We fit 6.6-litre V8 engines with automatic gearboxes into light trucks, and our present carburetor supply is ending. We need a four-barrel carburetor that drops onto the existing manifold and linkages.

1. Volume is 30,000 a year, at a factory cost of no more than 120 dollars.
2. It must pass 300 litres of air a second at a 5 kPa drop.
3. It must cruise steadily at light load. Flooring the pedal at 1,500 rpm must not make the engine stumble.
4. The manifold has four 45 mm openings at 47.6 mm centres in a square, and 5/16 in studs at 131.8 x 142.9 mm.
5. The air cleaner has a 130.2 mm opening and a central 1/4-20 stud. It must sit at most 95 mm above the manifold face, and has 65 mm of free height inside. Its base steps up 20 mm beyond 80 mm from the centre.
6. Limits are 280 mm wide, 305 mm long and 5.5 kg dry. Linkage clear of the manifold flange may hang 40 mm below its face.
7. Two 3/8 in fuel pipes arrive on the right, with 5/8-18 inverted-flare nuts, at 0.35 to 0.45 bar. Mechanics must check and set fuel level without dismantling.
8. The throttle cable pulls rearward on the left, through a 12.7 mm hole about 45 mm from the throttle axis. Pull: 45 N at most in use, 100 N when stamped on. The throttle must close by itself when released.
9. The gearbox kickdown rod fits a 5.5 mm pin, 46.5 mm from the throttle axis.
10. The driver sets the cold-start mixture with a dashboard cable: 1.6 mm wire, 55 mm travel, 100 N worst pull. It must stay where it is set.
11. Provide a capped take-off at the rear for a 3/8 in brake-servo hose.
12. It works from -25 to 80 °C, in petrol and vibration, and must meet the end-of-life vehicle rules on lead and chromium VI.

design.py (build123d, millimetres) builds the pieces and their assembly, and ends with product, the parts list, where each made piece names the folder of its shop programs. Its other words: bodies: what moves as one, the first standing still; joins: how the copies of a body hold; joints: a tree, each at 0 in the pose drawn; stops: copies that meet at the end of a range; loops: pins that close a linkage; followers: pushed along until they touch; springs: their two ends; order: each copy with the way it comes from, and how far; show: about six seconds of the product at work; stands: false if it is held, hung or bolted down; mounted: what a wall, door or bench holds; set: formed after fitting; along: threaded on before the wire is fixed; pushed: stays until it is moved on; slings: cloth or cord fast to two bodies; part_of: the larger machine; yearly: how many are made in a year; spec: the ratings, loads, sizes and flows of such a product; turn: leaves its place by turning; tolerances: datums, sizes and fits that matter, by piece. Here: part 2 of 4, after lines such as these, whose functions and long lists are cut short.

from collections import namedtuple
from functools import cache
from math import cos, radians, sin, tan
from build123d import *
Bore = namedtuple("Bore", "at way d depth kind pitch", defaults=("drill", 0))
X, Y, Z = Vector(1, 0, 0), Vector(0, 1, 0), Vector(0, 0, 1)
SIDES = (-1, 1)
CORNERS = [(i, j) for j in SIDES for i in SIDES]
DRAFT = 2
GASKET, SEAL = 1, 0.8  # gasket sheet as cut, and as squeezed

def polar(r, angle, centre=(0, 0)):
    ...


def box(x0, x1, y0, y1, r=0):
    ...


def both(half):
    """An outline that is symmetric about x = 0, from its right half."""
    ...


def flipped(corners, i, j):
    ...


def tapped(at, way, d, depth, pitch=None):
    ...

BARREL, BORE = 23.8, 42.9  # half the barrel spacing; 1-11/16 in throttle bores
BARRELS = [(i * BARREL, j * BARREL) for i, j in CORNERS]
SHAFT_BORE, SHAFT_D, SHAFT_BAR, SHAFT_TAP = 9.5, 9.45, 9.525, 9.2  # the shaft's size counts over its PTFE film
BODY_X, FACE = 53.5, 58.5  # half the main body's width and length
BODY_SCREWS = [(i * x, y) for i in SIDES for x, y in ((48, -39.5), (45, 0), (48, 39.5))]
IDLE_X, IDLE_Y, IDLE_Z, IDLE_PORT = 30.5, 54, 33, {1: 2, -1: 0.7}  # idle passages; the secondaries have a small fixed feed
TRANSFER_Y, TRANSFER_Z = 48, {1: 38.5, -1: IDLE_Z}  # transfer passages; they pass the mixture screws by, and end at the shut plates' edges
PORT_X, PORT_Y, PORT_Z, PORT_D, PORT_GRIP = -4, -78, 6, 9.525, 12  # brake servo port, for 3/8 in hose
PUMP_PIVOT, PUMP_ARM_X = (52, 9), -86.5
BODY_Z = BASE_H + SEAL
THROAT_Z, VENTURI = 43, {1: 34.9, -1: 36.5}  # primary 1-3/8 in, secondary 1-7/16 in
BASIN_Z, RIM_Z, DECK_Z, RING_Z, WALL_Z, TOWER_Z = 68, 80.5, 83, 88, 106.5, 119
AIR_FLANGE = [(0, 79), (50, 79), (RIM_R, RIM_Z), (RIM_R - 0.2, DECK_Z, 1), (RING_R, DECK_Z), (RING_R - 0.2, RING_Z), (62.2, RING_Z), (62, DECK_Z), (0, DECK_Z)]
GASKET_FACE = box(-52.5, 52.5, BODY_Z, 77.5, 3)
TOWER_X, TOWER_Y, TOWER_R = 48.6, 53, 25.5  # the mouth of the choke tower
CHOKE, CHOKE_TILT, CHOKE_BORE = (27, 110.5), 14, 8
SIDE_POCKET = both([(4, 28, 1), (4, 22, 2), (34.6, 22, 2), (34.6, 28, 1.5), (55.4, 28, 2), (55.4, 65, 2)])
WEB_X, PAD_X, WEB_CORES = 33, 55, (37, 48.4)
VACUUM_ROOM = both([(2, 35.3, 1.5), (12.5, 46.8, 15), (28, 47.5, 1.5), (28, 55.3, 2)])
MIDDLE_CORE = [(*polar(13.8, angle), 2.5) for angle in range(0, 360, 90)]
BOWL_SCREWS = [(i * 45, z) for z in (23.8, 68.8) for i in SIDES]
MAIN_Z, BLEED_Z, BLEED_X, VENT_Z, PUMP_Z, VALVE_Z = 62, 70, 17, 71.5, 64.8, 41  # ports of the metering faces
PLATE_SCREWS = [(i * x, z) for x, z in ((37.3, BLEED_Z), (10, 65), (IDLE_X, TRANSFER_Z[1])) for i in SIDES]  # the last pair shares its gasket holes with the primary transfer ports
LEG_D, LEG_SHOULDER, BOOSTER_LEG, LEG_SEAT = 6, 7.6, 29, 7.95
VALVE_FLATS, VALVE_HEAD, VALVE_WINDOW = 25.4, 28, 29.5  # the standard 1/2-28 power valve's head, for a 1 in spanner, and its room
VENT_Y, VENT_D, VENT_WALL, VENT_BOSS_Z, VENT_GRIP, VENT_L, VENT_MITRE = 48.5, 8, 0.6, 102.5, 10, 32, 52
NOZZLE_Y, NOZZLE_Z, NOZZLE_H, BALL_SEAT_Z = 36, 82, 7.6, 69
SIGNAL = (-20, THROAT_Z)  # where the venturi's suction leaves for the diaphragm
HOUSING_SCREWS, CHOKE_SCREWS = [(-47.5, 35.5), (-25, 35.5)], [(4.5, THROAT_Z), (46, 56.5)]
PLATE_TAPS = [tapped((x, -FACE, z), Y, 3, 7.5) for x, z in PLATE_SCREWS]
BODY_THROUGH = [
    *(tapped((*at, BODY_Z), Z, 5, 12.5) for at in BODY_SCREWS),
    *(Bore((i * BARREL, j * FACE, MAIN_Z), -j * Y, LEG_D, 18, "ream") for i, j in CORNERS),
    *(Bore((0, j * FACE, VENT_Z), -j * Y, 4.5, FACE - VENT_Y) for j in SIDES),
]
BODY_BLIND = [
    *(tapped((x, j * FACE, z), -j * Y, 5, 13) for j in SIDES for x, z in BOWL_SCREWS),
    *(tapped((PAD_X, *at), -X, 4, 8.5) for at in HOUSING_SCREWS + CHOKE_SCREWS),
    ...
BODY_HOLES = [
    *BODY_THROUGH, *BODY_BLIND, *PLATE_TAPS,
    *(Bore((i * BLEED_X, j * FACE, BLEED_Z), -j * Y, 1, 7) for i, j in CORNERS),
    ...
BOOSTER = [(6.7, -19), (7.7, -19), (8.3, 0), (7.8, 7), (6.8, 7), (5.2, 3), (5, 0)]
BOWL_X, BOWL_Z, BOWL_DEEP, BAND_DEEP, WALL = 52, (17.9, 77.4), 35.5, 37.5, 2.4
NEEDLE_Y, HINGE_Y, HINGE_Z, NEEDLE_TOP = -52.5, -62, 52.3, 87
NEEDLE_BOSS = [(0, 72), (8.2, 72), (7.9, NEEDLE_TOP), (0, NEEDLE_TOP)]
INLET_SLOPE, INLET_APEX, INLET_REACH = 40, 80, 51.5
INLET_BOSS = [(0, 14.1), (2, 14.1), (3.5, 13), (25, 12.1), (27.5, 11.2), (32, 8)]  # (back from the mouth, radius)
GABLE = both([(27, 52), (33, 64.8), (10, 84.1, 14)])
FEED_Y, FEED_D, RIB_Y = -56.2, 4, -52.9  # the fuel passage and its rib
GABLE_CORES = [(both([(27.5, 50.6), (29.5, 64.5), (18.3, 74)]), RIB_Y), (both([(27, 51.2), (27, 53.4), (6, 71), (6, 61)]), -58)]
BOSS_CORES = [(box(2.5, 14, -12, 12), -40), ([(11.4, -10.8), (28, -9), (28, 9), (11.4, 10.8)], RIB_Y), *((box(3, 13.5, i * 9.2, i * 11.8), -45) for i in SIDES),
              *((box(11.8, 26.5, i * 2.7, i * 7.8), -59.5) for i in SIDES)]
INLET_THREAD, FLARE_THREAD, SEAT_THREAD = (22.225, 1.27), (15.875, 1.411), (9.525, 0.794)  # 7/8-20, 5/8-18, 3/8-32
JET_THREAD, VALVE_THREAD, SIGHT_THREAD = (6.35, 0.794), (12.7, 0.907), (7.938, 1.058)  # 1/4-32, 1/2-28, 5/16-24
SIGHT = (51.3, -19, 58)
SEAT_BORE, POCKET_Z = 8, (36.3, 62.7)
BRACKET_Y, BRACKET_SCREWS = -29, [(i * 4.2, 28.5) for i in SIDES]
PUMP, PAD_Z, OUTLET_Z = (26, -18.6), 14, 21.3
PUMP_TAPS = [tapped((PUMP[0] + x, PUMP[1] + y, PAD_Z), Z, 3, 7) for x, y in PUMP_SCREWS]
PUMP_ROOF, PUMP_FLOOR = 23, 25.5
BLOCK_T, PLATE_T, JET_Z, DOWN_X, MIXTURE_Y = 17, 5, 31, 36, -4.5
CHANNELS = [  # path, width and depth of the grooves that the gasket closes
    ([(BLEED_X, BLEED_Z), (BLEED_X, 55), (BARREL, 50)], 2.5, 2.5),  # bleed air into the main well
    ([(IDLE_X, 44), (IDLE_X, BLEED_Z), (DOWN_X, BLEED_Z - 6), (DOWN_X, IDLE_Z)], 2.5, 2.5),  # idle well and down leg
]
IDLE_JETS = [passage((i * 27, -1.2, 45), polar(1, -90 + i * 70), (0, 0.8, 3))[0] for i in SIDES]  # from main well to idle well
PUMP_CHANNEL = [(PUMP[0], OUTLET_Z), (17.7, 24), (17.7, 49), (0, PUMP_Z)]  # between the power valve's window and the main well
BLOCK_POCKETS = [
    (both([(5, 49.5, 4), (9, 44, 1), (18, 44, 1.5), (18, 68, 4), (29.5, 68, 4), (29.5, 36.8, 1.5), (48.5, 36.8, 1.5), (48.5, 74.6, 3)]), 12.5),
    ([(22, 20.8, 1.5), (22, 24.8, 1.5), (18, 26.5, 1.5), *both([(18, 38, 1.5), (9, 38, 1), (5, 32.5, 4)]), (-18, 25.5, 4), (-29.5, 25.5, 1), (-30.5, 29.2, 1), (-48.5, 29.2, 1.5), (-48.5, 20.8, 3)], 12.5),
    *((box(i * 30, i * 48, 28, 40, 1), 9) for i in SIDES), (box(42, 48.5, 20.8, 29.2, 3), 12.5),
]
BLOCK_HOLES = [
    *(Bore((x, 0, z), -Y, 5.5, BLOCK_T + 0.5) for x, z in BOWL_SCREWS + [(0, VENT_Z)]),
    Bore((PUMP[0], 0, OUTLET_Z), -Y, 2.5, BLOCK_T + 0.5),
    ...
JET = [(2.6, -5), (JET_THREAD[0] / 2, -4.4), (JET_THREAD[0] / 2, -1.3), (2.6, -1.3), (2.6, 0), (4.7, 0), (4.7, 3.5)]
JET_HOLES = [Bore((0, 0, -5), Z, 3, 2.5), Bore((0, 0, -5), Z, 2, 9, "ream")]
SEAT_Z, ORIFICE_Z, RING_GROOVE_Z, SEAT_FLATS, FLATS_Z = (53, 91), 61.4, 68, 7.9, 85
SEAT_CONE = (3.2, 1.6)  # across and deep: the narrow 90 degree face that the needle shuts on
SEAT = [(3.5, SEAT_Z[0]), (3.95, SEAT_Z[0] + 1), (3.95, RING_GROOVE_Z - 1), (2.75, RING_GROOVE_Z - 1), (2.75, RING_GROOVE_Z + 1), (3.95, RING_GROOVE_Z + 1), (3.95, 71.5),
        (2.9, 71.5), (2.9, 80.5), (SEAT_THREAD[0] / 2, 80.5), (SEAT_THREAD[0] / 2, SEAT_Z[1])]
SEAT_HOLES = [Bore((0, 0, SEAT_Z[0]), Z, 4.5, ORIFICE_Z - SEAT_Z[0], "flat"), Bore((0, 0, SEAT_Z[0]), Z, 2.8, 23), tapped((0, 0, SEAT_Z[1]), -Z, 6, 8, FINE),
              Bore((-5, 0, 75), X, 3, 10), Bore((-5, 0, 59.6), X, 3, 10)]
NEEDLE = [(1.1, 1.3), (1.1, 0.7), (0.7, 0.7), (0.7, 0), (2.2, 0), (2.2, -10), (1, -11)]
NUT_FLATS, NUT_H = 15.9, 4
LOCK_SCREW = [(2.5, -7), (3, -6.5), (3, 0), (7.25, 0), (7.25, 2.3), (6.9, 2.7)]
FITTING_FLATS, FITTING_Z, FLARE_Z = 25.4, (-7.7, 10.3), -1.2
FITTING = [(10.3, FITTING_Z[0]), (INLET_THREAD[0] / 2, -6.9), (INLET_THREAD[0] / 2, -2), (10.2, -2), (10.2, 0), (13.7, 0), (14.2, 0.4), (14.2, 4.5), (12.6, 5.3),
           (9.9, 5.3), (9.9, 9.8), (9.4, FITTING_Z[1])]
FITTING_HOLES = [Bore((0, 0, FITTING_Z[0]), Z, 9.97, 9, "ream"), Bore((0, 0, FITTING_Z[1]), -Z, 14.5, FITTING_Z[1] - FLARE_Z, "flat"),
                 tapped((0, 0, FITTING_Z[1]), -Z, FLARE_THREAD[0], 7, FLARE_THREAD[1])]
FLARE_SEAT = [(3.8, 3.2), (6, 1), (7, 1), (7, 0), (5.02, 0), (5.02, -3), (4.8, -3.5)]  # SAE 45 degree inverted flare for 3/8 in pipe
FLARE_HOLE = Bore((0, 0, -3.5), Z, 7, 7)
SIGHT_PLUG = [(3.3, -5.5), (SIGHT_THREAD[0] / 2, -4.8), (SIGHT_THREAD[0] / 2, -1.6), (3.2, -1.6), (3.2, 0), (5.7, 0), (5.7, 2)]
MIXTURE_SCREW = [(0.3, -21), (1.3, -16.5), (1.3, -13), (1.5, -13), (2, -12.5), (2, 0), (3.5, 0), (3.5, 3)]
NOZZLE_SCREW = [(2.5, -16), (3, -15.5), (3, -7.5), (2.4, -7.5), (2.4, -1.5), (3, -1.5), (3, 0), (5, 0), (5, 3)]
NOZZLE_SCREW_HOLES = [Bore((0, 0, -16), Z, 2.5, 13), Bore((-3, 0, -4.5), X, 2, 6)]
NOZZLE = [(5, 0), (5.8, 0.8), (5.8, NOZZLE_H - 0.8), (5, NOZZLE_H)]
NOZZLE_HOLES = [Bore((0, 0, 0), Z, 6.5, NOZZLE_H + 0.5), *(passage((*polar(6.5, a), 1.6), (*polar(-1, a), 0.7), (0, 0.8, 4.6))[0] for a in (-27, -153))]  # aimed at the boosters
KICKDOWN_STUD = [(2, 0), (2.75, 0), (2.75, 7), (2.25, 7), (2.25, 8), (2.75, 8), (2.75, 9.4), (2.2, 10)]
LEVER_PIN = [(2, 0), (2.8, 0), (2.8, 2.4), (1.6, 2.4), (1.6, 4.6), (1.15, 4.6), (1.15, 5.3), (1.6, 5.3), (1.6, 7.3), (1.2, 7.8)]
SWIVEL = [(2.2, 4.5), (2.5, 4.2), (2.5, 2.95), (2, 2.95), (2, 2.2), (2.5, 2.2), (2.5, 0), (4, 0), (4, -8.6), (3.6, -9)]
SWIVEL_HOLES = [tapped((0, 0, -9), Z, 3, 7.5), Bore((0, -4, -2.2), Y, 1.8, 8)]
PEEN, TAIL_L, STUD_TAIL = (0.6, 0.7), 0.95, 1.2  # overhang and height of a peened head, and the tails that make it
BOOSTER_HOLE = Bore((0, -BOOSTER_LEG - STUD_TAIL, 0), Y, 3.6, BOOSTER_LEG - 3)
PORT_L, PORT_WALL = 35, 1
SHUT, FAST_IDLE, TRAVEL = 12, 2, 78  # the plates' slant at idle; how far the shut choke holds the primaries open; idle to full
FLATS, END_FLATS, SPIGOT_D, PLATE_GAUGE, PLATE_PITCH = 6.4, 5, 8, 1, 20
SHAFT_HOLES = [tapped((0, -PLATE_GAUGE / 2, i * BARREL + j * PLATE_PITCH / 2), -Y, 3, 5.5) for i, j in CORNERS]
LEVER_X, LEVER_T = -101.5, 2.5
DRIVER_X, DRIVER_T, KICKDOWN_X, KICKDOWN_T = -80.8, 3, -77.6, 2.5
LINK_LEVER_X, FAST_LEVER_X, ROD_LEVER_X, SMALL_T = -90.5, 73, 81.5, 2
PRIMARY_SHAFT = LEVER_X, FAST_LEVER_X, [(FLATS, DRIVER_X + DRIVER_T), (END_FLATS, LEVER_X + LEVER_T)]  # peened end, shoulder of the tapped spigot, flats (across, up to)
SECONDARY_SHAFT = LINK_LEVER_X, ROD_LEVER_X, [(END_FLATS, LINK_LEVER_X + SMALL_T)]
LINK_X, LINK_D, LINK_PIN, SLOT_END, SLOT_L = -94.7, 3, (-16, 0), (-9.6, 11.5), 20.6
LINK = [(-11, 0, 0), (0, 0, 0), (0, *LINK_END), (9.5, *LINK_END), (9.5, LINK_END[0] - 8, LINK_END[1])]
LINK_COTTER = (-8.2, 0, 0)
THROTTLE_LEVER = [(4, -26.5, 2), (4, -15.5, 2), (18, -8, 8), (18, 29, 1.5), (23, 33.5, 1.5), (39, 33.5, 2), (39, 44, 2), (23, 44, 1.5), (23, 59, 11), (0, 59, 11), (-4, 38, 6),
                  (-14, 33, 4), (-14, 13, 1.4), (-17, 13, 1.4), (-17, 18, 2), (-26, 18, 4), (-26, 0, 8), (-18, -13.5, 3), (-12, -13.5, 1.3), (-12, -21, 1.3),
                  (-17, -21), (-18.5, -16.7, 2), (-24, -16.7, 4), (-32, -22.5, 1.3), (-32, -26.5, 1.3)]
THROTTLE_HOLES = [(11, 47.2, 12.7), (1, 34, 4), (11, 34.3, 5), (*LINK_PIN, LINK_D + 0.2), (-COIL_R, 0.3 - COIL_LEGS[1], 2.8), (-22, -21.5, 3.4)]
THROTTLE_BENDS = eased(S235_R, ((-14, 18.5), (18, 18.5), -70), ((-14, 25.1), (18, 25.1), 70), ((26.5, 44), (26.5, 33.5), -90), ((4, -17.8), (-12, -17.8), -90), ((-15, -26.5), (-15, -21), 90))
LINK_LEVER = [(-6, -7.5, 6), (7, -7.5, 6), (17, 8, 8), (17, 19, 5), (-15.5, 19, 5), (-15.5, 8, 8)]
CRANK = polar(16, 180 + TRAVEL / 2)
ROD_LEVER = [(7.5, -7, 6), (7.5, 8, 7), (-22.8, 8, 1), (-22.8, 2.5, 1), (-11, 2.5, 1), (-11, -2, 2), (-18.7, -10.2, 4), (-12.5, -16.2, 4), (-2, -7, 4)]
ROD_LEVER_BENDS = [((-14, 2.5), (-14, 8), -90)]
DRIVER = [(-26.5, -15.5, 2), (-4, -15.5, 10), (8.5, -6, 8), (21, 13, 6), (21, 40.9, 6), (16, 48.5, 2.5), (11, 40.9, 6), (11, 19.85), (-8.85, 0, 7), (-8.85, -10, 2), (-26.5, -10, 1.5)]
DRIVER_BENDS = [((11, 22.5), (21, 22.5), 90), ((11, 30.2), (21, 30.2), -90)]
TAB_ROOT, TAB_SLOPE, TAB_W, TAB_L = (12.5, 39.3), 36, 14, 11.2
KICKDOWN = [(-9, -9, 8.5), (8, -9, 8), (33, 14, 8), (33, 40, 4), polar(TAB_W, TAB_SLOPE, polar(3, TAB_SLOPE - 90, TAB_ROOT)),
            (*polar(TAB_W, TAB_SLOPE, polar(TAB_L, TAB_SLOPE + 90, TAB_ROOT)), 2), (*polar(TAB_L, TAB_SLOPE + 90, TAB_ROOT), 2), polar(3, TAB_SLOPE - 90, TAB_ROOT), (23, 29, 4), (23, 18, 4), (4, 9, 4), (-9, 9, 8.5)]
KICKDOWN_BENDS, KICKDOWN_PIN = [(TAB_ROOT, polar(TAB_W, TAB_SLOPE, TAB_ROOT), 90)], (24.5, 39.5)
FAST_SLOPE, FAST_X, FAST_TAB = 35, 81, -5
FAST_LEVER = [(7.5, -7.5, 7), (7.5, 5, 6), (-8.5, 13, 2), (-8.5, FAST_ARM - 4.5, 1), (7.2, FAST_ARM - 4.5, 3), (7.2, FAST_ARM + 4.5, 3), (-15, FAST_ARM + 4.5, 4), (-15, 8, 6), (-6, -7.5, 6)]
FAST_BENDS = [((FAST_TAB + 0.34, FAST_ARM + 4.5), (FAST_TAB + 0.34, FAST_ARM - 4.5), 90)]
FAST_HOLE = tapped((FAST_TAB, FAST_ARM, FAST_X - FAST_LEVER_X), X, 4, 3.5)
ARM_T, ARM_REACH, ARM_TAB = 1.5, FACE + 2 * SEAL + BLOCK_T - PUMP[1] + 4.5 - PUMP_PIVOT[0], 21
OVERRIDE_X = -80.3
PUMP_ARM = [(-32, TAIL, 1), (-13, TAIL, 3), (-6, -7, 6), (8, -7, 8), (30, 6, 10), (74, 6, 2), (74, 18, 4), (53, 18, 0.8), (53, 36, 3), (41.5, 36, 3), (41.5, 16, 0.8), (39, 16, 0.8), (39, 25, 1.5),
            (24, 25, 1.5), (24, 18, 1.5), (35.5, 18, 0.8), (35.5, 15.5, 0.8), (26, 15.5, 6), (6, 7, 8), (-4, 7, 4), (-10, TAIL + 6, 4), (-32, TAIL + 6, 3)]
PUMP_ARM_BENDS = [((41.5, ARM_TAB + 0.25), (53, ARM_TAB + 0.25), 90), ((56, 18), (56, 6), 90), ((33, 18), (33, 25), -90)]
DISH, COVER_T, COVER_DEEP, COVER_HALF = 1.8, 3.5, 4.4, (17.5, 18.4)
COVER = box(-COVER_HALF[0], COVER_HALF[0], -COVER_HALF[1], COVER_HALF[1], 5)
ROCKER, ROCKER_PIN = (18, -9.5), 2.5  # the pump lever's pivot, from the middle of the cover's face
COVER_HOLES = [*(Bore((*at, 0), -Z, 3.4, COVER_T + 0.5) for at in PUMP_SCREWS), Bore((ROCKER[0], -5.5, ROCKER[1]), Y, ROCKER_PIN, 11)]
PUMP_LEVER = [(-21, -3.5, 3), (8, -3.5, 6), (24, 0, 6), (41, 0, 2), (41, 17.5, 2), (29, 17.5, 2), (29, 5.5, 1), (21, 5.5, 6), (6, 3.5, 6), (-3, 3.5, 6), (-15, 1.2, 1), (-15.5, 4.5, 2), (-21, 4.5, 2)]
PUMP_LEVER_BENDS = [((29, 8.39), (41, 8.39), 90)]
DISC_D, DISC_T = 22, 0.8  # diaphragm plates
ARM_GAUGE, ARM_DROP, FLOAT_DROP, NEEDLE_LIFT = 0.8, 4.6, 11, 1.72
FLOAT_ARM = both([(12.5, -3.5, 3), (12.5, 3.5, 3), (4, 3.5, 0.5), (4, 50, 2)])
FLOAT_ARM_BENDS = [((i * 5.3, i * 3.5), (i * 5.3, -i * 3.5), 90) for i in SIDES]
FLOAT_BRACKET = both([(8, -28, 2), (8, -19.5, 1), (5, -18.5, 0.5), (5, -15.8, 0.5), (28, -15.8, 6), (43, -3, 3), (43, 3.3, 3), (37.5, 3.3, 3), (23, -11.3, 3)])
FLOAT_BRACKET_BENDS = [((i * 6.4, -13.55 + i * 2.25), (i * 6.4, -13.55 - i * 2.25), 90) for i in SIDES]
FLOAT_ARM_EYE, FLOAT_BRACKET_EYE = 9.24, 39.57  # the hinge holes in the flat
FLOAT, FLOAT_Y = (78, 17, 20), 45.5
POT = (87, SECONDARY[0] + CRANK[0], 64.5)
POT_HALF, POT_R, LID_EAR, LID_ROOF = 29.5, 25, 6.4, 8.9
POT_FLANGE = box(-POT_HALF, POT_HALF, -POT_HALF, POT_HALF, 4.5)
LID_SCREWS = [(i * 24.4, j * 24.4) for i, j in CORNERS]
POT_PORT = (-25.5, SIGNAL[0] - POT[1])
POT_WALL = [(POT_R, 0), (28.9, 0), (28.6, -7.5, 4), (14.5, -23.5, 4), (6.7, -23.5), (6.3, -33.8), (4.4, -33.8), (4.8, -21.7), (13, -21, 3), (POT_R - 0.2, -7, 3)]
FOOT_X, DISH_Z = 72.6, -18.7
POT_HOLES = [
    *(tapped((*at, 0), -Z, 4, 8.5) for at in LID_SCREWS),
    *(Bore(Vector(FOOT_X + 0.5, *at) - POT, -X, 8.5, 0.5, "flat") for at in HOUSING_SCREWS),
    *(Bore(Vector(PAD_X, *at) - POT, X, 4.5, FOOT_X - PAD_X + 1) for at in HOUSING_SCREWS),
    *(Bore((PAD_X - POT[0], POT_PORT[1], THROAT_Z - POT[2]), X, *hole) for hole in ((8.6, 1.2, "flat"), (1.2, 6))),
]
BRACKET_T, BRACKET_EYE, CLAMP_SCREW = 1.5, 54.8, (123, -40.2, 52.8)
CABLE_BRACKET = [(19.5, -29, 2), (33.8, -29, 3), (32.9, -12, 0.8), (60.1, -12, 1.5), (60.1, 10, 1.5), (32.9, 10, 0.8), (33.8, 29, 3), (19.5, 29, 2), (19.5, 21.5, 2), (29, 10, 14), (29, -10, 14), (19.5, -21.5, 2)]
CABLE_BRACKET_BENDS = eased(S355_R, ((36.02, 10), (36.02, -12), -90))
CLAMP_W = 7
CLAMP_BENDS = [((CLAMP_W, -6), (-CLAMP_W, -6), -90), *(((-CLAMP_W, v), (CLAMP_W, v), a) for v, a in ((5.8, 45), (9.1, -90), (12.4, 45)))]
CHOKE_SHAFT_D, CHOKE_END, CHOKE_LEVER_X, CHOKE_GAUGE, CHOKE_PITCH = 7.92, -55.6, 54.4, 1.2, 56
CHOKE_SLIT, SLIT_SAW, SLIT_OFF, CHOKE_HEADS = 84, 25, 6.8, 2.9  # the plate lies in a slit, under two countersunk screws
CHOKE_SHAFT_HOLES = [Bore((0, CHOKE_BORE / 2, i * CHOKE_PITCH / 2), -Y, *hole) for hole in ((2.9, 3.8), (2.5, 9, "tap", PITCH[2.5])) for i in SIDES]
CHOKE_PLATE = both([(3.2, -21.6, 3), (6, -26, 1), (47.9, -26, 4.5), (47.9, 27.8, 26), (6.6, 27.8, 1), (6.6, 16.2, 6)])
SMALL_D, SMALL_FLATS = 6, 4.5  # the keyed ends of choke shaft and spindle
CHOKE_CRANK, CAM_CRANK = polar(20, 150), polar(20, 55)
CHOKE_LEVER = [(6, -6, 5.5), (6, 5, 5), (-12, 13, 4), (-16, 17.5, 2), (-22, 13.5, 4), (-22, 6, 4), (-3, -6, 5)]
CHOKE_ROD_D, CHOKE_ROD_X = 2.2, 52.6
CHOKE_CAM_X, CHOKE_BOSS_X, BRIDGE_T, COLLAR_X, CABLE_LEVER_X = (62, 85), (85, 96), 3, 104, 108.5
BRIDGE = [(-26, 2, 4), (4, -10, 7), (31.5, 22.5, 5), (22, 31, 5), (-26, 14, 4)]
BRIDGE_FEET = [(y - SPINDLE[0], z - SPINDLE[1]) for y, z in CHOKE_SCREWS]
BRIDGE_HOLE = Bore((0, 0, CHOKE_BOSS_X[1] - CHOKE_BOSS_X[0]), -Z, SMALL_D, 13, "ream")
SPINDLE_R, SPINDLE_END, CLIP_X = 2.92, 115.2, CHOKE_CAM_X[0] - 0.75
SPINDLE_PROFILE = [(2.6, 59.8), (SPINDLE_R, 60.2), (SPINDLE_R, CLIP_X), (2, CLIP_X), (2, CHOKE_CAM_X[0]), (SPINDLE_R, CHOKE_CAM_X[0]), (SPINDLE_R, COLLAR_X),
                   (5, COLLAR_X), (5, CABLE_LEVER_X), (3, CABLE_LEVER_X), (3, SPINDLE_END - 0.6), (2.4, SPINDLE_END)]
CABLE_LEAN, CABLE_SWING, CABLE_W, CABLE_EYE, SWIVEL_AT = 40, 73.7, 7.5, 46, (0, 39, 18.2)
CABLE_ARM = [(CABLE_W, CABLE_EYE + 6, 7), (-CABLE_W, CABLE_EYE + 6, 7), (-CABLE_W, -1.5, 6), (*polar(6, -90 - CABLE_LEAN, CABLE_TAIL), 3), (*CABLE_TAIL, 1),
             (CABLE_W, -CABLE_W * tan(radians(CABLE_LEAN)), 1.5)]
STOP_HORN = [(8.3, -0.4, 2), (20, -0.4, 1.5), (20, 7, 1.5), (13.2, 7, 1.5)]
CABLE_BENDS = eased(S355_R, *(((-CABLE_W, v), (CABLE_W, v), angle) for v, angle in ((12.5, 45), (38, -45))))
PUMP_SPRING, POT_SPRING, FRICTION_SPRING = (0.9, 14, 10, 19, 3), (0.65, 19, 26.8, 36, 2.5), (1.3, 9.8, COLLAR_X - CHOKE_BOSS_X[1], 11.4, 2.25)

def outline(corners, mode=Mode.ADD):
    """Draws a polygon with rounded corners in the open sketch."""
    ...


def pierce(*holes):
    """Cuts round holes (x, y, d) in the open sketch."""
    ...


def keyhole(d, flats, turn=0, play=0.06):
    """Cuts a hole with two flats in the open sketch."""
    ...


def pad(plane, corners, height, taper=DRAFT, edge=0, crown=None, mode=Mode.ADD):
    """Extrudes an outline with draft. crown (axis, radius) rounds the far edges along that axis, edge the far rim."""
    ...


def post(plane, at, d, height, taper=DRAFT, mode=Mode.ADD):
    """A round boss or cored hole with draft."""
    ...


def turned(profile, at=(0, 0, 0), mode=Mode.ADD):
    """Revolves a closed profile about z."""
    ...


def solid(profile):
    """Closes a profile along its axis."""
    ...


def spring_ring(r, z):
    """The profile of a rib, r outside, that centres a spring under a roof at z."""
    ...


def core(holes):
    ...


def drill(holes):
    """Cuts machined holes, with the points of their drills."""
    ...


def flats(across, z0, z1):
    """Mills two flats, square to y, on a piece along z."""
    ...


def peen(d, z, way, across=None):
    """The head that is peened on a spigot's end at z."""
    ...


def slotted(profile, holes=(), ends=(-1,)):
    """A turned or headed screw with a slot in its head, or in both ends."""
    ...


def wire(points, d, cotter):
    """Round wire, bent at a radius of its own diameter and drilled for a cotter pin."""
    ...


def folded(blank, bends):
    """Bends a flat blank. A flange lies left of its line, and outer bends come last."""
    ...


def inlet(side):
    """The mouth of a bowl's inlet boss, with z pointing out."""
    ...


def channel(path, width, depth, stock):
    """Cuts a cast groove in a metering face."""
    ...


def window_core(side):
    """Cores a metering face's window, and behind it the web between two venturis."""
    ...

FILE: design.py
def cast_main_body(stock=0):
    under, foot, mouth = (Plane.XY.offset(z) for z in (BODY_Z - 1, BODY_Z - stock, TOWER_Z))
    with BuildPart() as body:
        pad(foot, box(-BODY_X, BODY_X, 0.3 - FACE, FACE - 0.3), DECK_Z - 0.6 - BODY_Z + stock, 0)
        for i in SIDES:
            pad(Plane.YZ.offset(i * BODY_X), SIDE_POCKET, i * (WEB_X - BODY_X), mode=Mode.SUBTRACT)
            pad(Plane.XZ.offset(i * (FACE - 1)), GASKET_FACE, i * (1 + stock), 0)
        for at in BARRELS:
            turned(solid([(23.9, 21), (23.3, 29), (20.7, THROAT_Z), (23.4, 55), (23.9, 65)]), at)
        turned(AIR_FLANGE)
        side = Plane.YZ.offset(WEB_X - 1)  # pads for the diaphragm housing and the choke housing
        pad(side, box(SIGNAL[0], 10, THROAT_Z - 3, THROAT_Z + 3, 2), PAD_X - WEB_X + 1, 1)
        for at, d in [(SIGNAL, 10.5), *((at, 8.2) for at in HOUSING_SCREWS + CHOKE_SCREWS)]:
            post(side, at, d, PAD_X - WEB_X + 1, 0.8)
        post(side, (Vector(SIGNAL) + HOUSING_SCREWS[1]) / 2, 6.5, PAD_X - WEB_X, 0.8)
        pad(Plane.YZ.offset(1 - BODY_X), box(-11, -5, 74.2, RIM_Z + 2, 1), -17.5)
        pad(Plane.YZ.offset(1 - BODY_X), box(-26, -14, 67.5, RIM_Z + 1, 5), -8.5, edge=4)
        pad(Plane.XY.offset(DECK_Z), both([(TOWER_X, -TOWER_Y, TOWER_R), (TOWER_X, 10)]), BASIN_Z - DECK_Z, mode=Mode.SUBTRACT)
        pad(Plane.XY.offset(BASIN_Z - 0.5), both([(TOWER_X + 3.1, -1.8, 7), (TOWER_X + 3.1, TOWER_Y + 3.1, TOWER_R + 3.1)]), TOWER_Z - BASIN_Z + 0.5, 1)
        pad(mouth, both([(TOWER_X, 1, 4.5), (TOWER_X, TOWER_Y, TOWER_R)]), BASIN_Z - TOWER_Z, 1, mode=Mode.SUBTRACT)
        seat = [polar(r, CHOKE_TILT, polar(CHOKE_GAUGE / 2, CHOKE_TILT - 90, CHOKE)) for r in (5.8, 32)]  # the shut plate lies here
        pad(Plane.YZ.offset(-60), [(-5, WALL_Z), (4, WALL_Z), (21, 116.2), (32.4, 116.2), *seat, (60, 125), (-5, 125)], 120, 0, mode=Mode.SUBTRACT)
        basin = Plane.XY.offset(BASIN_Z)
        pad(basin, box(-TOWER_X - 1.5, 2.6 - TOWER_X, CHOKE[0] + 0.3, CHOKE[0] + 4.3), 24, 1)  # stop for the open plate
        for j in SIDES:
            post(basin, (0, j * VENT_Y), 12.4, VENT_BOSS_Z - BASIN_Z, 1)
        post(basin, (0, NOZZLE_Y), 9.8, NOZZLE_Z - BASIN_Z, 1)
        post(basin, (0, 0), 11.6, WALL_Z - BASIN_Z, 1)
        add([window_core(j) for j in SIDES], mode=Mode.SUBTRACT)
        with BuildPart(mode=Mode.SUBTRACT):  # venturis, and the cores that keep the walls even
            for i, j in CORNERS:
                r = VENTURI[j] / 2
                turned(solid([(BORE / 2 + 0.1, BODY_Z - 1), (21, 28.5), (r + 0.1, THROAT_Z - 2), (r, THROAT_Z), (r + 0.15, THROAT_Z + 3, 12), (21.2, 55, 12), (21.6, BASIN_Z + 0.01)]),
                       (i * BARREL, j * BARREL))
                pad(under, flipped([(34, 47, 1.2), (41, 41.5, 1.2), (41, 55, 1.2), (34, 55, 1.2)], i, j), 8)
                for y, z, depth in ((53.5, 75, 18), (44.5, 76, 8.5), (39.5, 70, 6)):
                    post(Plane.YZ.offset(i * BODY_X), (j * y, z), 5, -i * depth)
            for j in SIDES:
                pad(under, flipped(VACUUM_ROOM, 1, j), 39, 1)
                pad(under.offset(38), flipped(both([(1.6, 36.4, 1), (11.5, 47.5, 8), (18, 48.5, 1.5), (18, 53.9, 1.5)]), 1, j), 7.3)
                post(under, (j * 34, 0), 7, 8)
                post(Plane.XZ.offset(-FACE - 1), (j * 37, 69.3), 3, 9)
                for z in WEB_CORES:
                    post(Plane.YZ.offset(j * (PAD_X + 1)), (0, z), 6.3, -42.5 * j, 0.6)
            pad(under, MIDDLE_CORE, 47.5, 0.8)
            post(under, (0, 0), 9.2, 70, 1)
            post(Plane.XY.offset(NOZZLE_Z), (0, NOZZLE_Y), 3, PUMP_Z - NOZZLE_Z, 1)
            post(Plane.YZ.offset(-BODY_X - 8), (-20, 73.5), 5, 9)
            post(Plane.YZ.offset(PAD_X), SIGNAL, 3, -9)
        core([*BODY_BLIND, *PLATE_TAPS[:2], *(hole._replace(depth=0.65 * hole.depth - 1) for hole in BODY_THROUGH)])
    return body.part


def make_main_body():
    with BuildPart() as body:
        add(cast_main_body())
        drill(BODY_HOLES)
    return body.part


def cast_booster(tail):
    with BuildPart() as booster:
        turned(BOOSTER)
        with BuildSketch(Plane.XZ.offset(5.6)):
            Circle(LEG_SHOULDER / 2)
        extrude(amount=BOOSTER_LEG + tail - 5.6)
    return booster.part


def make_booster(tail=0):
    with BuildPart() as booster:
        add(cast_booster(tail))
        add(Plane.XZ.offset(BOOSTER_LEG - LEG_SEAT) * tube(LEG_SHOULDER + 1, LEG_D + 0.04, LEG_SEAT + tail), mode=Mode.SUBTRACT)
        if not tail:
            post(Plane.XZ.offset(BOOSTER_LEG), (0, 0), LEG_D + 2 * PEEN[0], PEEN[1])
        drill([BOOSTER_HOLE])
    return booster.part


def blend(bowl, radius):
    """Rounds the seam of the last feature on a bowl's back."""
    fillet([edge for edge in bowl.edges(Select.NEW) if edge.center().Y < WALL - BOWL_DEEP], radius)


@cache
def cast_bowl(stock=0):
    """One casting serves both ends; the inlet and the pump are drilled where they are needed."""
    back, (z0, z1) = Plane.XZ.offset(BOWL_DEEP - 6), BOWL_Z
    axis = back.origin.Y - NEEDLE_Y  # how far the inlets and the needle lie behind that plane
    with BuildPart() as room:
        pad(Plane.XZ.offset(-1), box(WALL - BOWL_X, BOWL_X - WALL, z0 + WALL - 0.2, z1 - WALL, 4), BOWL_DEEP - WALL + 1, 1, edge=1)
        inside = Plane.XZ.offset(BOWL_DEEP - 1)
        pad(inside, box(PUMP[0] - 16.5, PUMP[0] + 15.6, z0, PUMP_FLOOR + 0.3, 2), -BOWL_DEEP - 1, 1, mode=Mode.SUBTRACT)
        pad(inside, box(-8, 8, 24.5, 32.5, 3), -BRACKET_Y - BOWL_DEEP + 1, mode=Mode.SUBTRACT)
        for i in SIDES:
            pad(inside, box(i * 46.5, i * BOWL_X, SIGHT[2] - 6.5, SIGHT[2] + 6.5, 1.5), -22, 1, mode=Mode.SUBTRACT)
        pad(back, box(-9.8, 9.8, *POCKET_Z), axis + 14.5, 1, crown=(Axis.X, 11))
        flanks = [Plane(inlet(i).origin + Y * axis, x_dir=-inlet(i).z_dir, z_dir=-Y) for i in SIDES]
        for plane, hollows in zip([back, *flanks], [GABLE_CORES, BOSS_CORES, BOSS_CORES]):
            for corners, floor in hollows:
                pad(plane, corners, back.origin.Y - floor, 1)
        pad(Plane.XZ.offset(1 - NEEDLE_Y), box(-6.2, 6.2, POCKET_Z[1] - 0.2, 76), -7.3, crown=(Axis.Y, 5), mode=Mode.SUBTRACT)  # round the needle seat
    with BuildPart() as bowl:
        pad(back, GABLE, axis + 8.3)
        fillet([e for e in bowl.edges().group_by(Axis.Y)[0] if e.center().Z > GABLE[1][1]], 7.3)
        turned(NEEDLE_BOSS, (0, NEEDLE_Y))
        blend(bowl, 3)
        for i in SIDES:
            for depth, r in INLET_BOSS:
                with BuildSketch(inlet(i).offset(-depth)):
                    with BuildLine():
                        arc = CenterArc((0, 0), r, 90 + DRAFT, 180 - 2 * DRAFT)
                        Polyline(arc @ 1, (axis - 2, -r - 0.75), (axis - 2, r + 0.75), arc @ 0)
                    make_face()
            loft(ruled=True)
            blend(bowl, 3)
        pad(back, box(-27, 27, HINGE_Z - 3.7, HINGE_Z + 3.7), axis + 10.8, 1, crown=(Axis.X, 3))
        pad(back, box(-12.6, 12.6, 33.6, 65.4), axis + 17, 1, 2.5, (Axis.X, 13.5))  # room for the float's hinge
        pad(Plane.YZ.offset(-30), [(-25, 76.5), (RIB_Y, 76.5, 1), (RIB_Y - 0.3, 88), (-25, 88)], 60, 0, mode=Mode.SUBTRACT)
        turned(NEEDLE_BOSS, (0, NEEDLE_Y))
        pad(Plane.XZ, box(-BOWL_X, BOWL_X, z0, z1, 6.5), BOWL_DEEP, 1, edge=2.5)
        pad(back, box(-46, 46, 19.2, 33.3), BAND_DEEP - BOWL_DEEP + 6, edge=1)  # name band
        for i in SIDES:  # room for the spanner
            add(Solid.make_cone(17.6, 18.2, 32, inlet(i)), mode=Mode.SUBTRACT)
        for at in BOWL_SCREWS:
            post(Plane.XZ, at, 12.6, BAND_DEEP, 0.6)
        pad(Plane.XZ, box(7, 49.8, PAD_Z - 0.8, 24, 1.5), BAND_DEEP - 0.3, 1)  # pump pad
        for i in SIDES:
            for z in (34, 44):
                pad(Plane.XZ, box(i * 49, i * (BOWL_X + 0.8), z - 1.6, z + 1.6), BOWL_DEEP - 3, 1)
        for x in (-30, -19, -8, 2):
            pad(Plane.XZ, box(x - 2, x + 2, z0 - 0.5, z0 + 2), BOWL_DEEP - 2, 0.8)
        if stock:
            extrude(bowl.faces().sort_by(Axis.Y)[-1], amount=stock)
        split(bisect_by=Plane.XY.offset(PAD_Z - stock))
        add(room.part, mode=Mode.SUBTRACT)
        turned(solid([(15.3, PAD_Z - 1), (12, PUMP_ROOF, 1), *spring_ring(PUMP_SPRING[1] / 2 + 1.9, PUMP_ROOF)]), PUMP, Mode.SUBTRACT)
        post(Plane.XY.offset(NEEDLE_TOP), (0, NEEDLE_Y), 7.8, -22.8, 1, Mode.SUBTRACT)
        for i in SIDES:  # the inlets are cored from the sides
            with BuildPart(mode=Mode.SUBTRACT):
                for inward, r in ((-1, 10.2), (16, 9.7)):
                    with BuildSketch(Pos(-i * inward, 0, 0) * inlet(i).offset(0.3).location):
                        Circle(r)
                loft()
                post(inlet(i).offset(1), (0, 0), 20.2, -10.8, 1, Mode.INTERSECT)
        core(PUMP_TAPS)
    return bowl.part


def bowl_holes(side, pump):
    """side."""
    mouth, (x, y) = inlet(side), PUMP
    holes = [
        *(Bore((u, WALL + 1 - BOWL_DEEP, z), -Y, 5.5, 6) for u, z in BOWL_SCREWS),
        *(tapped((u, BRACKET_Y, z), -Y, 3, 6) for u, z in BRACKET_SCREWS),
        Bore((0, NEEDLE_Y, NEEDLE_TOP), -Z, SEAT_BORE, 26, "ream"),
        Bore((0, NEEDLE_Y, NEEDLE_TOP), -Z, 8.7, 14.5),  # the O-ring passes the feed hole untouched
        tapped((0, NEEDLE_Y, NEEDLE_TOP), -Z, SEAT_THREAD[0], 9, SEAT_THREAD[1]),
        tapped(mouth.origin, -mouth.z_dir, INLET_THREAD[0], 8.2, INLET_THREAD[1]),
        Bore(mouth.from_local_coords((FEED_Y - NEEDLE_Y, 0, -10)), -mouth.z_dir, FEED_D, INLET_REACH - 12.3),
        Bore((side * (SIGHT[0] + 1), *SIGHT[1:]), -side * X, 12, 1, "flat"),
        tapped((side * SIGHT[0], *SIGHT[1:]), -side * X, SIGHT_THREAD[0], 6.5, SIGHT_THREAD[1]),
    ]
    return holes + pump * [
        *PUMP_TAPS,
        *(Bore((x + u, y, PUMP_ROOF), Z, d, 3.5) for u, d in ((0, 2.5), (-3.2, 2), (3.2, 2))),
        Bore((x, 0, OUTLET_Z), -Y, 2.5, 8),
    ]


def make_secondary_bowl():
    with BuildPart() as bowl:
        add(cast_bowl())
        drill(bowl_holes(1, pump=False))
    return bowl.part


def make_primary_bowl():
    with BuildPart() as bowl:
        add(cast_bowl())
        drill(bowl_holes(-1, pump=True))
    return bowl.part


def circuits(well, transfer, stock):
    """The main, idle and transfer circuits of two barrels."""
    for i in SIDES:
        for path, width, depth in [([(BARREL, JET_Z), (BARREL, MAIN_Z)], 7, well), *CHANNELS, ([(DOWN_X, transfer), (IDLE_X, transfer)], 2.5, 2.5)]:
            channel([(i * x, z) for x, z in path], width, depth, stock)

def cast_metering_block(stock=0):
    face, outer = Plane.XZ.offset(-stock), Plane.XZ.offset(BLOCK_T + stock)
    with BuildPart() as block:
        pad(face, GASKET_FACE, BLOCK_T + 2 * stock, 1)
        circuits(12, TRANSFER_Z[1], stock)
        channel(PUMP_CHANNEL, 2.2, 2.5, stock)
        post(Plane.XZ.offset(-1), (0, VALVE_Z), 17, 4, 30, Mode.SUBTRACT)
        post(face, (0, VALVE_Z), 11.2, BLOCK_T - 1, 1, Mode.SUBTRACT)
        for pocket, depth in BLOCK_POCKETS:
            pad(outer, pocket, -depth - stock, mode=Mode.SUBTRACT)
        pad(face, box(29.5, 40.5, 20.8, 26.5, 1.5), 13 + stock, mode=Mode.SUBTRACT)
    return block.part


def make_metering_block():
    with BuildPart() as block:
        add(cast_metering_block())
        drill(BLOCK_HOLES)
    return block.part


def cast_metering_plate(stock=0):
    with BuildPart() as plate:
        pad(Plane.XZ.offset(-stock), both([(5, 23, 3), (9, 25.8, 3), (41, 25.8, 3), (41, 73.5, 3), (5, 73.5, 1), (5, 68, 2)]), PLATE_T + stock)
        circuits(3.4, TRANSFER_Z[-1], stock)
        pad(Plane.XZ.offset(PLATE_T), box(-14, 14, 29, 60, 3), -2.5, mode=Mode.SUBTRACT)
    return plate.part


PLATE_HOLES = [*(Bore((x, 0, z), -Y, 3.4, PLATE_T + 0.5) for x, z in PLATE_SCREWS), *(Bore((i * BARREL, 0, JET_Z), -Y, 2.1, PLATE_T + 0.5) for i in SIDES)]


def make_metering_plate():
    with BuildPart() as plate:
        add(cast_metering_plate())
        drill(PLATE_HOLES + IDLE_JETS)
    return plate.part


def cast_pump_cover():
    floor = COVER_DEEP - 1.5
    with BuildPart() as cover:
        pad(Plane.XY, COVER, -COVER_T)
        post(Plane.XY, (0, 0), 30, -COVER_DEEP)
        for j in SIDES:
            pad(Plane.XY, box(ROCKER[0] - 3.8, ROCKER[0] + 3.8, j * 1.1, j * 5.3), ROCKER[1] - 3.5, 1, crown=(Axis.Y, 3))
        turned(solid([(15, 0), (12.5, -floor), (5.2, -floor), (5, -6)]), mode=Mode.SUBTRACT)
    return cover.part


def make_pump_cover():
    with BuildPart() as cover:
        add(cast_pump_cover())
        drill(COVER_HOLES)
    return cover.part


def lid_ears(height):
    for i, j in CORNERS:
        pad(Plane.XY, flipped([(17, 17, 1.5), (POT_HALF, 17, 1.5), (POT_HALF, POT_HALF, 4.5), (17, POT_HALF, 1.5)], i, j), height, edge=0.8)


def cast_diaphragm_housing():
    x0, x1 = PAD_X - POT[0], FOOT_X - POT[0]
    with BuildPart() as pot:
        pad(Plane.XY, POT_FLANGE, -2.8)
        lid_ears(-5.9)
        pad(Plane.XY, box(x0 - 1, x0 + 4, -18, 22.5, 2), -33.2, 1)
        pad(Plane.XY, box(x0, POT_PORT[0] + 3.5, 12, POT_PORT[1] + 3.5, 2), THROAT_Z - POT[2] - 3, 1)
        for y, _ in HOUSING_SCREWS:
            pad(Plane.XY, box(x0, x1 + 0.8, y - POT[1] - 4.2, y - POT[1] + 4.2), -33.4, 1, crown=(Axis.X, 3))
        turned([(0, 0), (27, 0), (26, -8), (13.5, -22), (0, -22)], mode=Mode.SUBTRACT)
        turned(POT_WALL)
        post(Plane.XY, POT_PORT, 4, THROAT_Z - POT[2] - 1, 1, Mode.SUBTRACT)
        for y, _ in HOUSING_SCREWS:
            post(Plane.XY, (x0 + 3.7, y - POT[1]), 3, -12, 1, Mode.SUBTRACT)
    return pot.part


def make_diaphragm_housing():
    with BuildPart() as pot:
        add(cast_diaphragm_housing())
        split(bisect_by=Plane.YZ.offset(PAD_X - POT[0]))
        drill(POT_HOLES)
    return pot.part


def make_diaphragm_lid():
    x, y = POT_PORT
    with BuildPart() as lid:
        pad(Plane.XY, POT_FLANGE, 2.3)
        lid_ears(LID_EAR)
        turned(solid([(28.3, 0), (27.9, LID_ROOF + 1.7, 3)]))
        pad(Plane.XY, box(x - 3.6, x + 10, y - 3.6, y + 3.6, 3), LID_ROOF + 1.4, edge=2)
        turned(solid([(POT_R, 0), (POT_R - 0.4, LID_ROOF, 1.5), *spring_ring(POT_SPRING[1] / 2 - 1, LID_ROOF)]), mode=Mode.SUBTRACT)
        pad(Plane.XY, box(x - 1.5, x + 10, y - 1.5, y + 1.5, 1.2), 6, mode=Mode.SUBTRACT)
        for at in LID_SCREWS:
            post(Plane.XY, at, 4.8, LID_EAR, mode=Mode.SUBTRACT)
    return lid.part


def cast_choke_housing():
    """A bridge on two legs, with the spindle's bearing and the lever's stop; z = 0 is the inner face of the bridge."""
    with BuildPart() as housing:
        pad(Plane.XY, BRIDGE, BRIDGE_T)
        post(Plane.XY, (0, 0), 12, CHOKE_BOSS_X[1] - CHOKE_BOSS_X[0], 1)
        pad(Plane.XY, STOP_HORN, CABLE_LEVER_X + SMALL_T + 0.5 - CHOKE_BOSS_X[0], 1)
        pad(Plane.XY, box(4, 14, 0.2, 3.8), 10, 1)
        for at in BRIDGE_FEET:
            post(Plane.XY, at, 10, PAD_X - CHOKE_BOSS_X[0], 1)
            post(Plane.XY.offset(BRIDGE_T), at, 5.2, PAD_X - CHOKE_BOSS_X[0] - BRIDGE_T, 0.6, Mode.SUBTRACT)
        core([BRIDGE_HOLE])
    return housing.part


def make_choke_housing():
    with BuildPart() as housing:
        add(cast_choke_housing())
        drill([BRIDGE_HOLE])
    return housing.part


def make_adjusting_nut():
    with BuildPart() as nut:
        with BuildSketch():
            RegularPolygon(NUT_FLATS / 2, 6, major_radius=False)
            keyhole(SEAT_THREAD[0], SEAT_FLATS, play=0.2)
        extrude(amount=NUT_H / 2, both=True)
        turned(solid([(7.7, -NUT_H / 2), (9.4, -1), (9.4, 1), (7.7, NUT_H / 2)]), mode=Mode.INTERSECT)
    return nut.part


# ================================================================ turned, headed and sawn pieces
def lathed(profile, holes=()):
    with BuildPart() as piece:
        turned(solid(profile))
        if holes:
            drill(holes)
    return piece.part


def shaft_profile(left, right):
    r, s = SHAFT_D / 2, SPIGOT_D / 2
    return [(r, left), (r, right - 0.4), (r - 0.2, right), (s, right), (s, right + SMALL_T - 0.2)]


def throttle_shaft(left, right, keys, tail):
    """Along z, with the seats for the plates toward +y; tail: the length that stands out before it is peened."""
    profile = shaft_profile(left - tail, right)
    end = profile[-1][1]
    with BuildPart() as shaft:
        turned(solid(profile))
        for width, shoulder in keys:
            flats(width, left - tail, shoulder)
        flats(FLATS, right, end)
        with Locations(*[(0, 5 - PLATE_GAUGE / 2, i * BARREL) for i in SIDES]):
            Box(12, 10, BORE, mode=Mode.SUBTRACT)
        drill([*SHAFT_HOLES, tapped((0, 0, end), -Z, 4, SHAFT_TAP)])
        if not tail:
            peen(SHAFT_D, left, -1, END_FLATS)
    return shaft.part


def make_primary_shaft(tail=0):
    return throttle_shaft(*PRIMARY_SHAFT, tail)


def make_secondary_shaft(tail=0):
    return throttle_shaft(*SECONDARY_SHAFT, tail)


def choke_shaft_profile(tail):
    r = CHOKE_SHAFT_D / 2
    return [(r - 0.4, CHOKE_END), (r, CHOKE_END + 0.4), (r, CHOKE_LEVER_X), (SMALL_D / 2, CHOKE_LEVER_X), (SMALL_D / 2, CHOKE_LEVER_X + BRACKET_T + tail)]


def make_choke_shaft(tail=0):
    with BuildPart() as shaft:
        turned(solid(choke_shaft_profile(tail)))
        flats(SMALL_FLATS, CHOKE_LEVER_X, CHOKE_LEVER_X + 5)
        with BuildSketch(Plane.XZ):
            with Locations((SLIT_OFF, 0)):
                SlotCenterToCenter(CHOKE_SLIT, SLIT_SAW, rotation=90)
        extrude(amount=CHOKE_GAUGE / 2 + 0.025, both=True, mode=Mode.SUBTRACT)
        drill(CHOKE_SHAFT_HOLES)
        for hole in CHOKE_SHAFT_HOLES[:2]:
            post(Plane(hole.at, z_dir=Y), (0, 0), 5.6 + CHOKE_BORE - 2 * CHOKE_HEADS, -3, 45, Mode.SUBTRACT)
        if not tail:
            peen(SMALL_D, CHOKE_LEVER_X + BRACKET_T, 1, SMALL_FLATS)
    return shaft.part


def make_choke_spindle():
    with BuildPart() as spindle:
        turned(solid(SPINDLE_PROFILE))
        flats(SMALL_FLATS, SPINDLE_PROFILE[0][1], CHOKE_CAM_X[1] + 0.2)
        flats(SMALL_FLATS, CABLE_LEVER_X, SPINDLE_END)
    return spindle.part


def stud(profile, t, tail):
    """A stud that is peened into a lever t thick."""
    with BuildPart() as pin:
        turned(solid([(profile[0][0], -t - tail), *profile]))
        if not tail:
            peen(2 * profile[0][0], -t, -1)
    return pin.part


def make_kickdown_stud(tail=0):
    return stud(KICKDOWN_STUD, KICKDOWN_T, tail)


def make_lever_pin(tail=0):
    return stud(LEVER_PIN, SMALL_T, tail)


def make_main_jet():
    return slotted(JET, JET_HOLES)


def make_needle_seat():
    with BuildPart() as seat:
        turned(solid(SEAT))
        flats(SEAT_FLATS, FLATS_Z, SEAT_Z[1])
        drill(SEAT_HOLES)
        turned([(0, ORIFICE_Z), (SEAT_CONE[0] / 2, ORIFICE_Z), (0, ORIFICE_Z + SEAT_CONE[1])], mode=Mode.SUBTRACT)
    return seat.part


def make_inlet_needle():
    return lathed(NEEDLE)


def make_lock_screw():
    return slotted(LOCK_SCREW)


def make_inlet_fitting():
    with BuildPart() as fitting:
        with BuildSketch():
            RegularPolygon(FITTING_FLATS / 2, 6, major_radius=False)
        extrude(amount=12, both=True)
        turned(solid(FITTING), mode=Mode.INTERSECT)
        drill(FITTING_HOLES)
    return fitting.part


def make_flare_seat():
    return lathed(FLARE_SEAT, [FLARE_HOLE])


def make_sight_plug():
    return slotted(SIGHT_PLUG)


def make_mixture_screw():
    return slotted(MIXTURE_SCREW)


def make_nozzle_screw():
    """The slot in the tip lets the fuel past the lifted check ball."""
    return slotted(NOZZLE_SCREW, NOZZLE_SCREW_HOLES, ends=(0, -1))


def make_pump_nozzle():
    return lathed(NOZZLE, NOZZLE_HOLES)


def make_cable_swivel():
    return lathed(SWIVEL, SWIVEL_HOLES)


@cache
def tube(outer, inner, length):
    with BuildPart() as piece:
        with BuildSketch():
            Circle(outer / 2)
            pierce((0, 0, inner))
        extrude(amount=length)
    return piece.part


def make_vent_tube():
    with BuildPart() as vent:
        add(tube(VENT_D, VENT_D - 2 * VENT_WALL, VENT_L + 6))
        split(bisect_by=Plane((0, 0, VENT_L), z_dir=(0, *polar(1, 90 + VENT_MITRE))), keep=Keep.BOTTOM)
    return vent.part


def make_vacuum_tube():
    return tube(PORT_D, PORT_D - 2 * PORT_WALL, PORT_L)


# ================================================================ stampings (with no bends, each gives its flat blank)
def lever(corners, t, holes=(), key=None, bends=()):
    with BuildPart() as blank:
        with BuildSketch():
            outline(corners)
            pierce(*holes)
            if key:
                keyhole(*key)
        extrude(amount=t)
    return folded(blank.part, bends)


def make_throttle_plate():
    with BuildPart() as plate:
        with BuildSketch():
            Ellipse(BORE / 2 - 0.08, (BORE / 2 - 0.16) / cos(radians(SHUT)))
            pierce(*[(i * PLATE_PITCH / 2, 0, 3.4) for i in SIDES])
        extrude(amount=PLATE_GAUGE)
    return plate.part


def make_choke_plate():
    return lever(CHOKE_PLATE, CHOKE_GAUGE, [(i * CHOKE_PITCH / 2, 0, 2.8) for i in SIDES])

def make_throttle_lever(bends=THROTTLE_BENDS):
    return lever(THROTTLE_LEVER, LEVER_T, THROTTLE_HOLES, (SHAFT_D, END_FLATS, SHUT + FAST_IDLE), bends)


def make_kickdown_driver(bends=DRIVER_BENDS):
    return lever(DRIVER, DRIVER_T, key=(SHAFT_D, FLATS, SHUT + FAST_IDLE), bends=bends)


def make_kickdown_lever(bends=KICKDOWN_BENDS):
    return lever(KICKDOWN, KICKDOWN_T, [(0, 0, SHAFT_D + 0.25), (*KICKDOWN_PIN, 4.1), (*polar(10.3, TAB_SLOPE + 40, TAB_ROOT), 4)], bends=bends)


def make_fast_idle_lever(bends=FAST_BENDS):
    with BuildPart() as arm:
        add(lever(FAST_LEVER, SMALL_T, key=(SPIGOT_D, FLATS, SHUT + FAST_IDLE - FAST_SLOPE), bends=bends))
        if bends:
            drill([FAST_HOLE])
    return arm.part


def make_link_lever():
    with BuildPart() as arm:
        add(lever(LINK_LEVER, SMALL_T, key=(SHAFT_D, END_FLATS, -SHUT)))
        with BuildSketch(Pos(SLOT_END[0] + SLOT_L / 2, SLOT_END[1])):
            SlotCenterToCenter(SLOT_L, LINK_D + 0.4)
        extrude(amount=SMALL_T, mode=Mode.SUBTRACT)
    return arm.part


def make_diaphragm_lever(bends=ROD_LEVER_BENDS):
    return lever(ROD_LEVER, SMALL_T, [(*CRANK, 4.1)], (SPIGOT_D, FLATS, -SHUT), bends)


def make_pump_arm(bends=PUMP_ARM_BENDS):
    return lever(PUMP_ARM, ARM_T, [(0, 0, 5.7), (ARM_REACH, ARM_TAB + OVERRIDE_X - PUMP_ARM_X - 1, 4.4)], bends=bends)


def make_pump_lever(bends=PUMP_LEVER_BENDS):
    return lever(PUMP_LEVER, SMALL_T, [(0, 0, ROCKER_PIN + 0.2)], bends=bends)


def make_diaphragm_plate():
    return tube(DISC_D, 4.1, DISC_T)


def make_float_arm(bends=FLOAT_ARM_BENDS):
    return lever(FLOAT_ARM, ARM_GAUGE, [(i * FLOAT_ARM_EYE, 0, 2.7) for i in SIDES] + [(0, FLOAT_Y, 3)], bends=bends)


def make_float_bracket(bends=FLOAT_BRACKET_BENDS):
    return lever(FLOAT_BRACKET, 1, [(i * FLOAT_BRACKET_EYE, 0, 2.6) for i in SIDES] + [(x, z - HINGE_Z, 3.4) for x, z in BRACKET_SCREWS], bends=bends)


def make_choke_lever():
    return lever(CHOKE_LEVER, BRACKET_T, [(*CHOKE_CRANK, CHOKE_ROD_D + 0.25)], (SMALL_D, SMALL_FLATS, CHOKE_TILT))


def make_cable_lever(bends=CABLE_BENDS):
    return lever(CABLE_ARM, SMALL_T, [(0, CABLE_EYE, 5.2)], (SMALL_D, SMALL_FLATS), bends)


def make_cable_bracket(bends=CABLE_BRACKET_BENDS):
    holes = [(*at, 4.5) for at in LID_SCREWS[1::2]] + [(BRACKET_EYE, CLAMP_SCREW[1] - POT[1], 4.5)]
    return lever(CABLE_BRACKET, BRACKET_T, holes, bends=bends)


def make_cable_clamp(bends=CLAMP_BENDS):
    return lever(box(-CLAMP_W, CLAMP_W, -9.5, 16, 1), BRACKET_T, [(0, 0, 4.5)], bends=bends)


# ================================================================ gaskets
def make_base_gasket():
    holes = [(*at, BORE + 0.6) for at in BARRELS] + [(*at, 5.6) for at in BODY_SCREWS] + [(i * IDLE_X, j * y, 3) for i, j in CORNERS for y in (IDLE_Y, TRANSFER_Y)]
    return lever(box(-BODY_X, BODY_X, 0.3 - FACE, FACE - 0.3, 5), GASKET, holes + [(0, 49, 5)])  # manifold vacuum to the power valve


def make_face_gasket():
    pairs = [(BARREL, MAIN_Z, 5), (BLEED_X, BLEED_Z, 2.5), (IDLE_X, BLEED_Z, 2.5), (IDLE_X, IDLE_Z, 3)]
    holes = [(i * x, z, d) for x, z, d in pairs for i in SIDES] + [(*at, 5.6) for at in BOWL_SCREWS] + [(*at, 3.4) for at in PLATE_SCREWS]
    return lever(GASKET_FACE, GASKET, holes + [(0, VENT_Z, 5), (0, PUMP_Z, 3), (0, VALVE_Z, VALVE_WINDOW)])


def make_bowl_gasket():
    x, (z0, z1), (_, low), (ear, high) = BOWL_X - WALL, BOWL_Z, BOWL_SCREWS[0], BOWL_SCREWS[-1]
    with BuildPart() as gasket:
        with BuildSketch():
            outline(GASKET_FACE)
            outline(both([(ear - 5, z0 + WALL, 1), (ear - 5, low + 5, 4), (x, low + 5, 1), (x, high - 5, 1), (ear - 5, high - 5, 4), (ear - 5, z1 - WALL, 1)]), Mode.SUBTRACT)
            outline(box(PUMP[0] - 15, PUMP[0] + 16, z0 + 1, PUMP_FLOOR, 1))
            pierce((PUMP[0], OUTLET_Z, 3), *[(*at, 5.6) for at in BOWL_SCREWS])
        extrude(amount=GASKET)
    return gasket.part


# ================================================================ wire
def make_closing_link():
    return wire(LINK, LINK_D, LINK_COTTER)
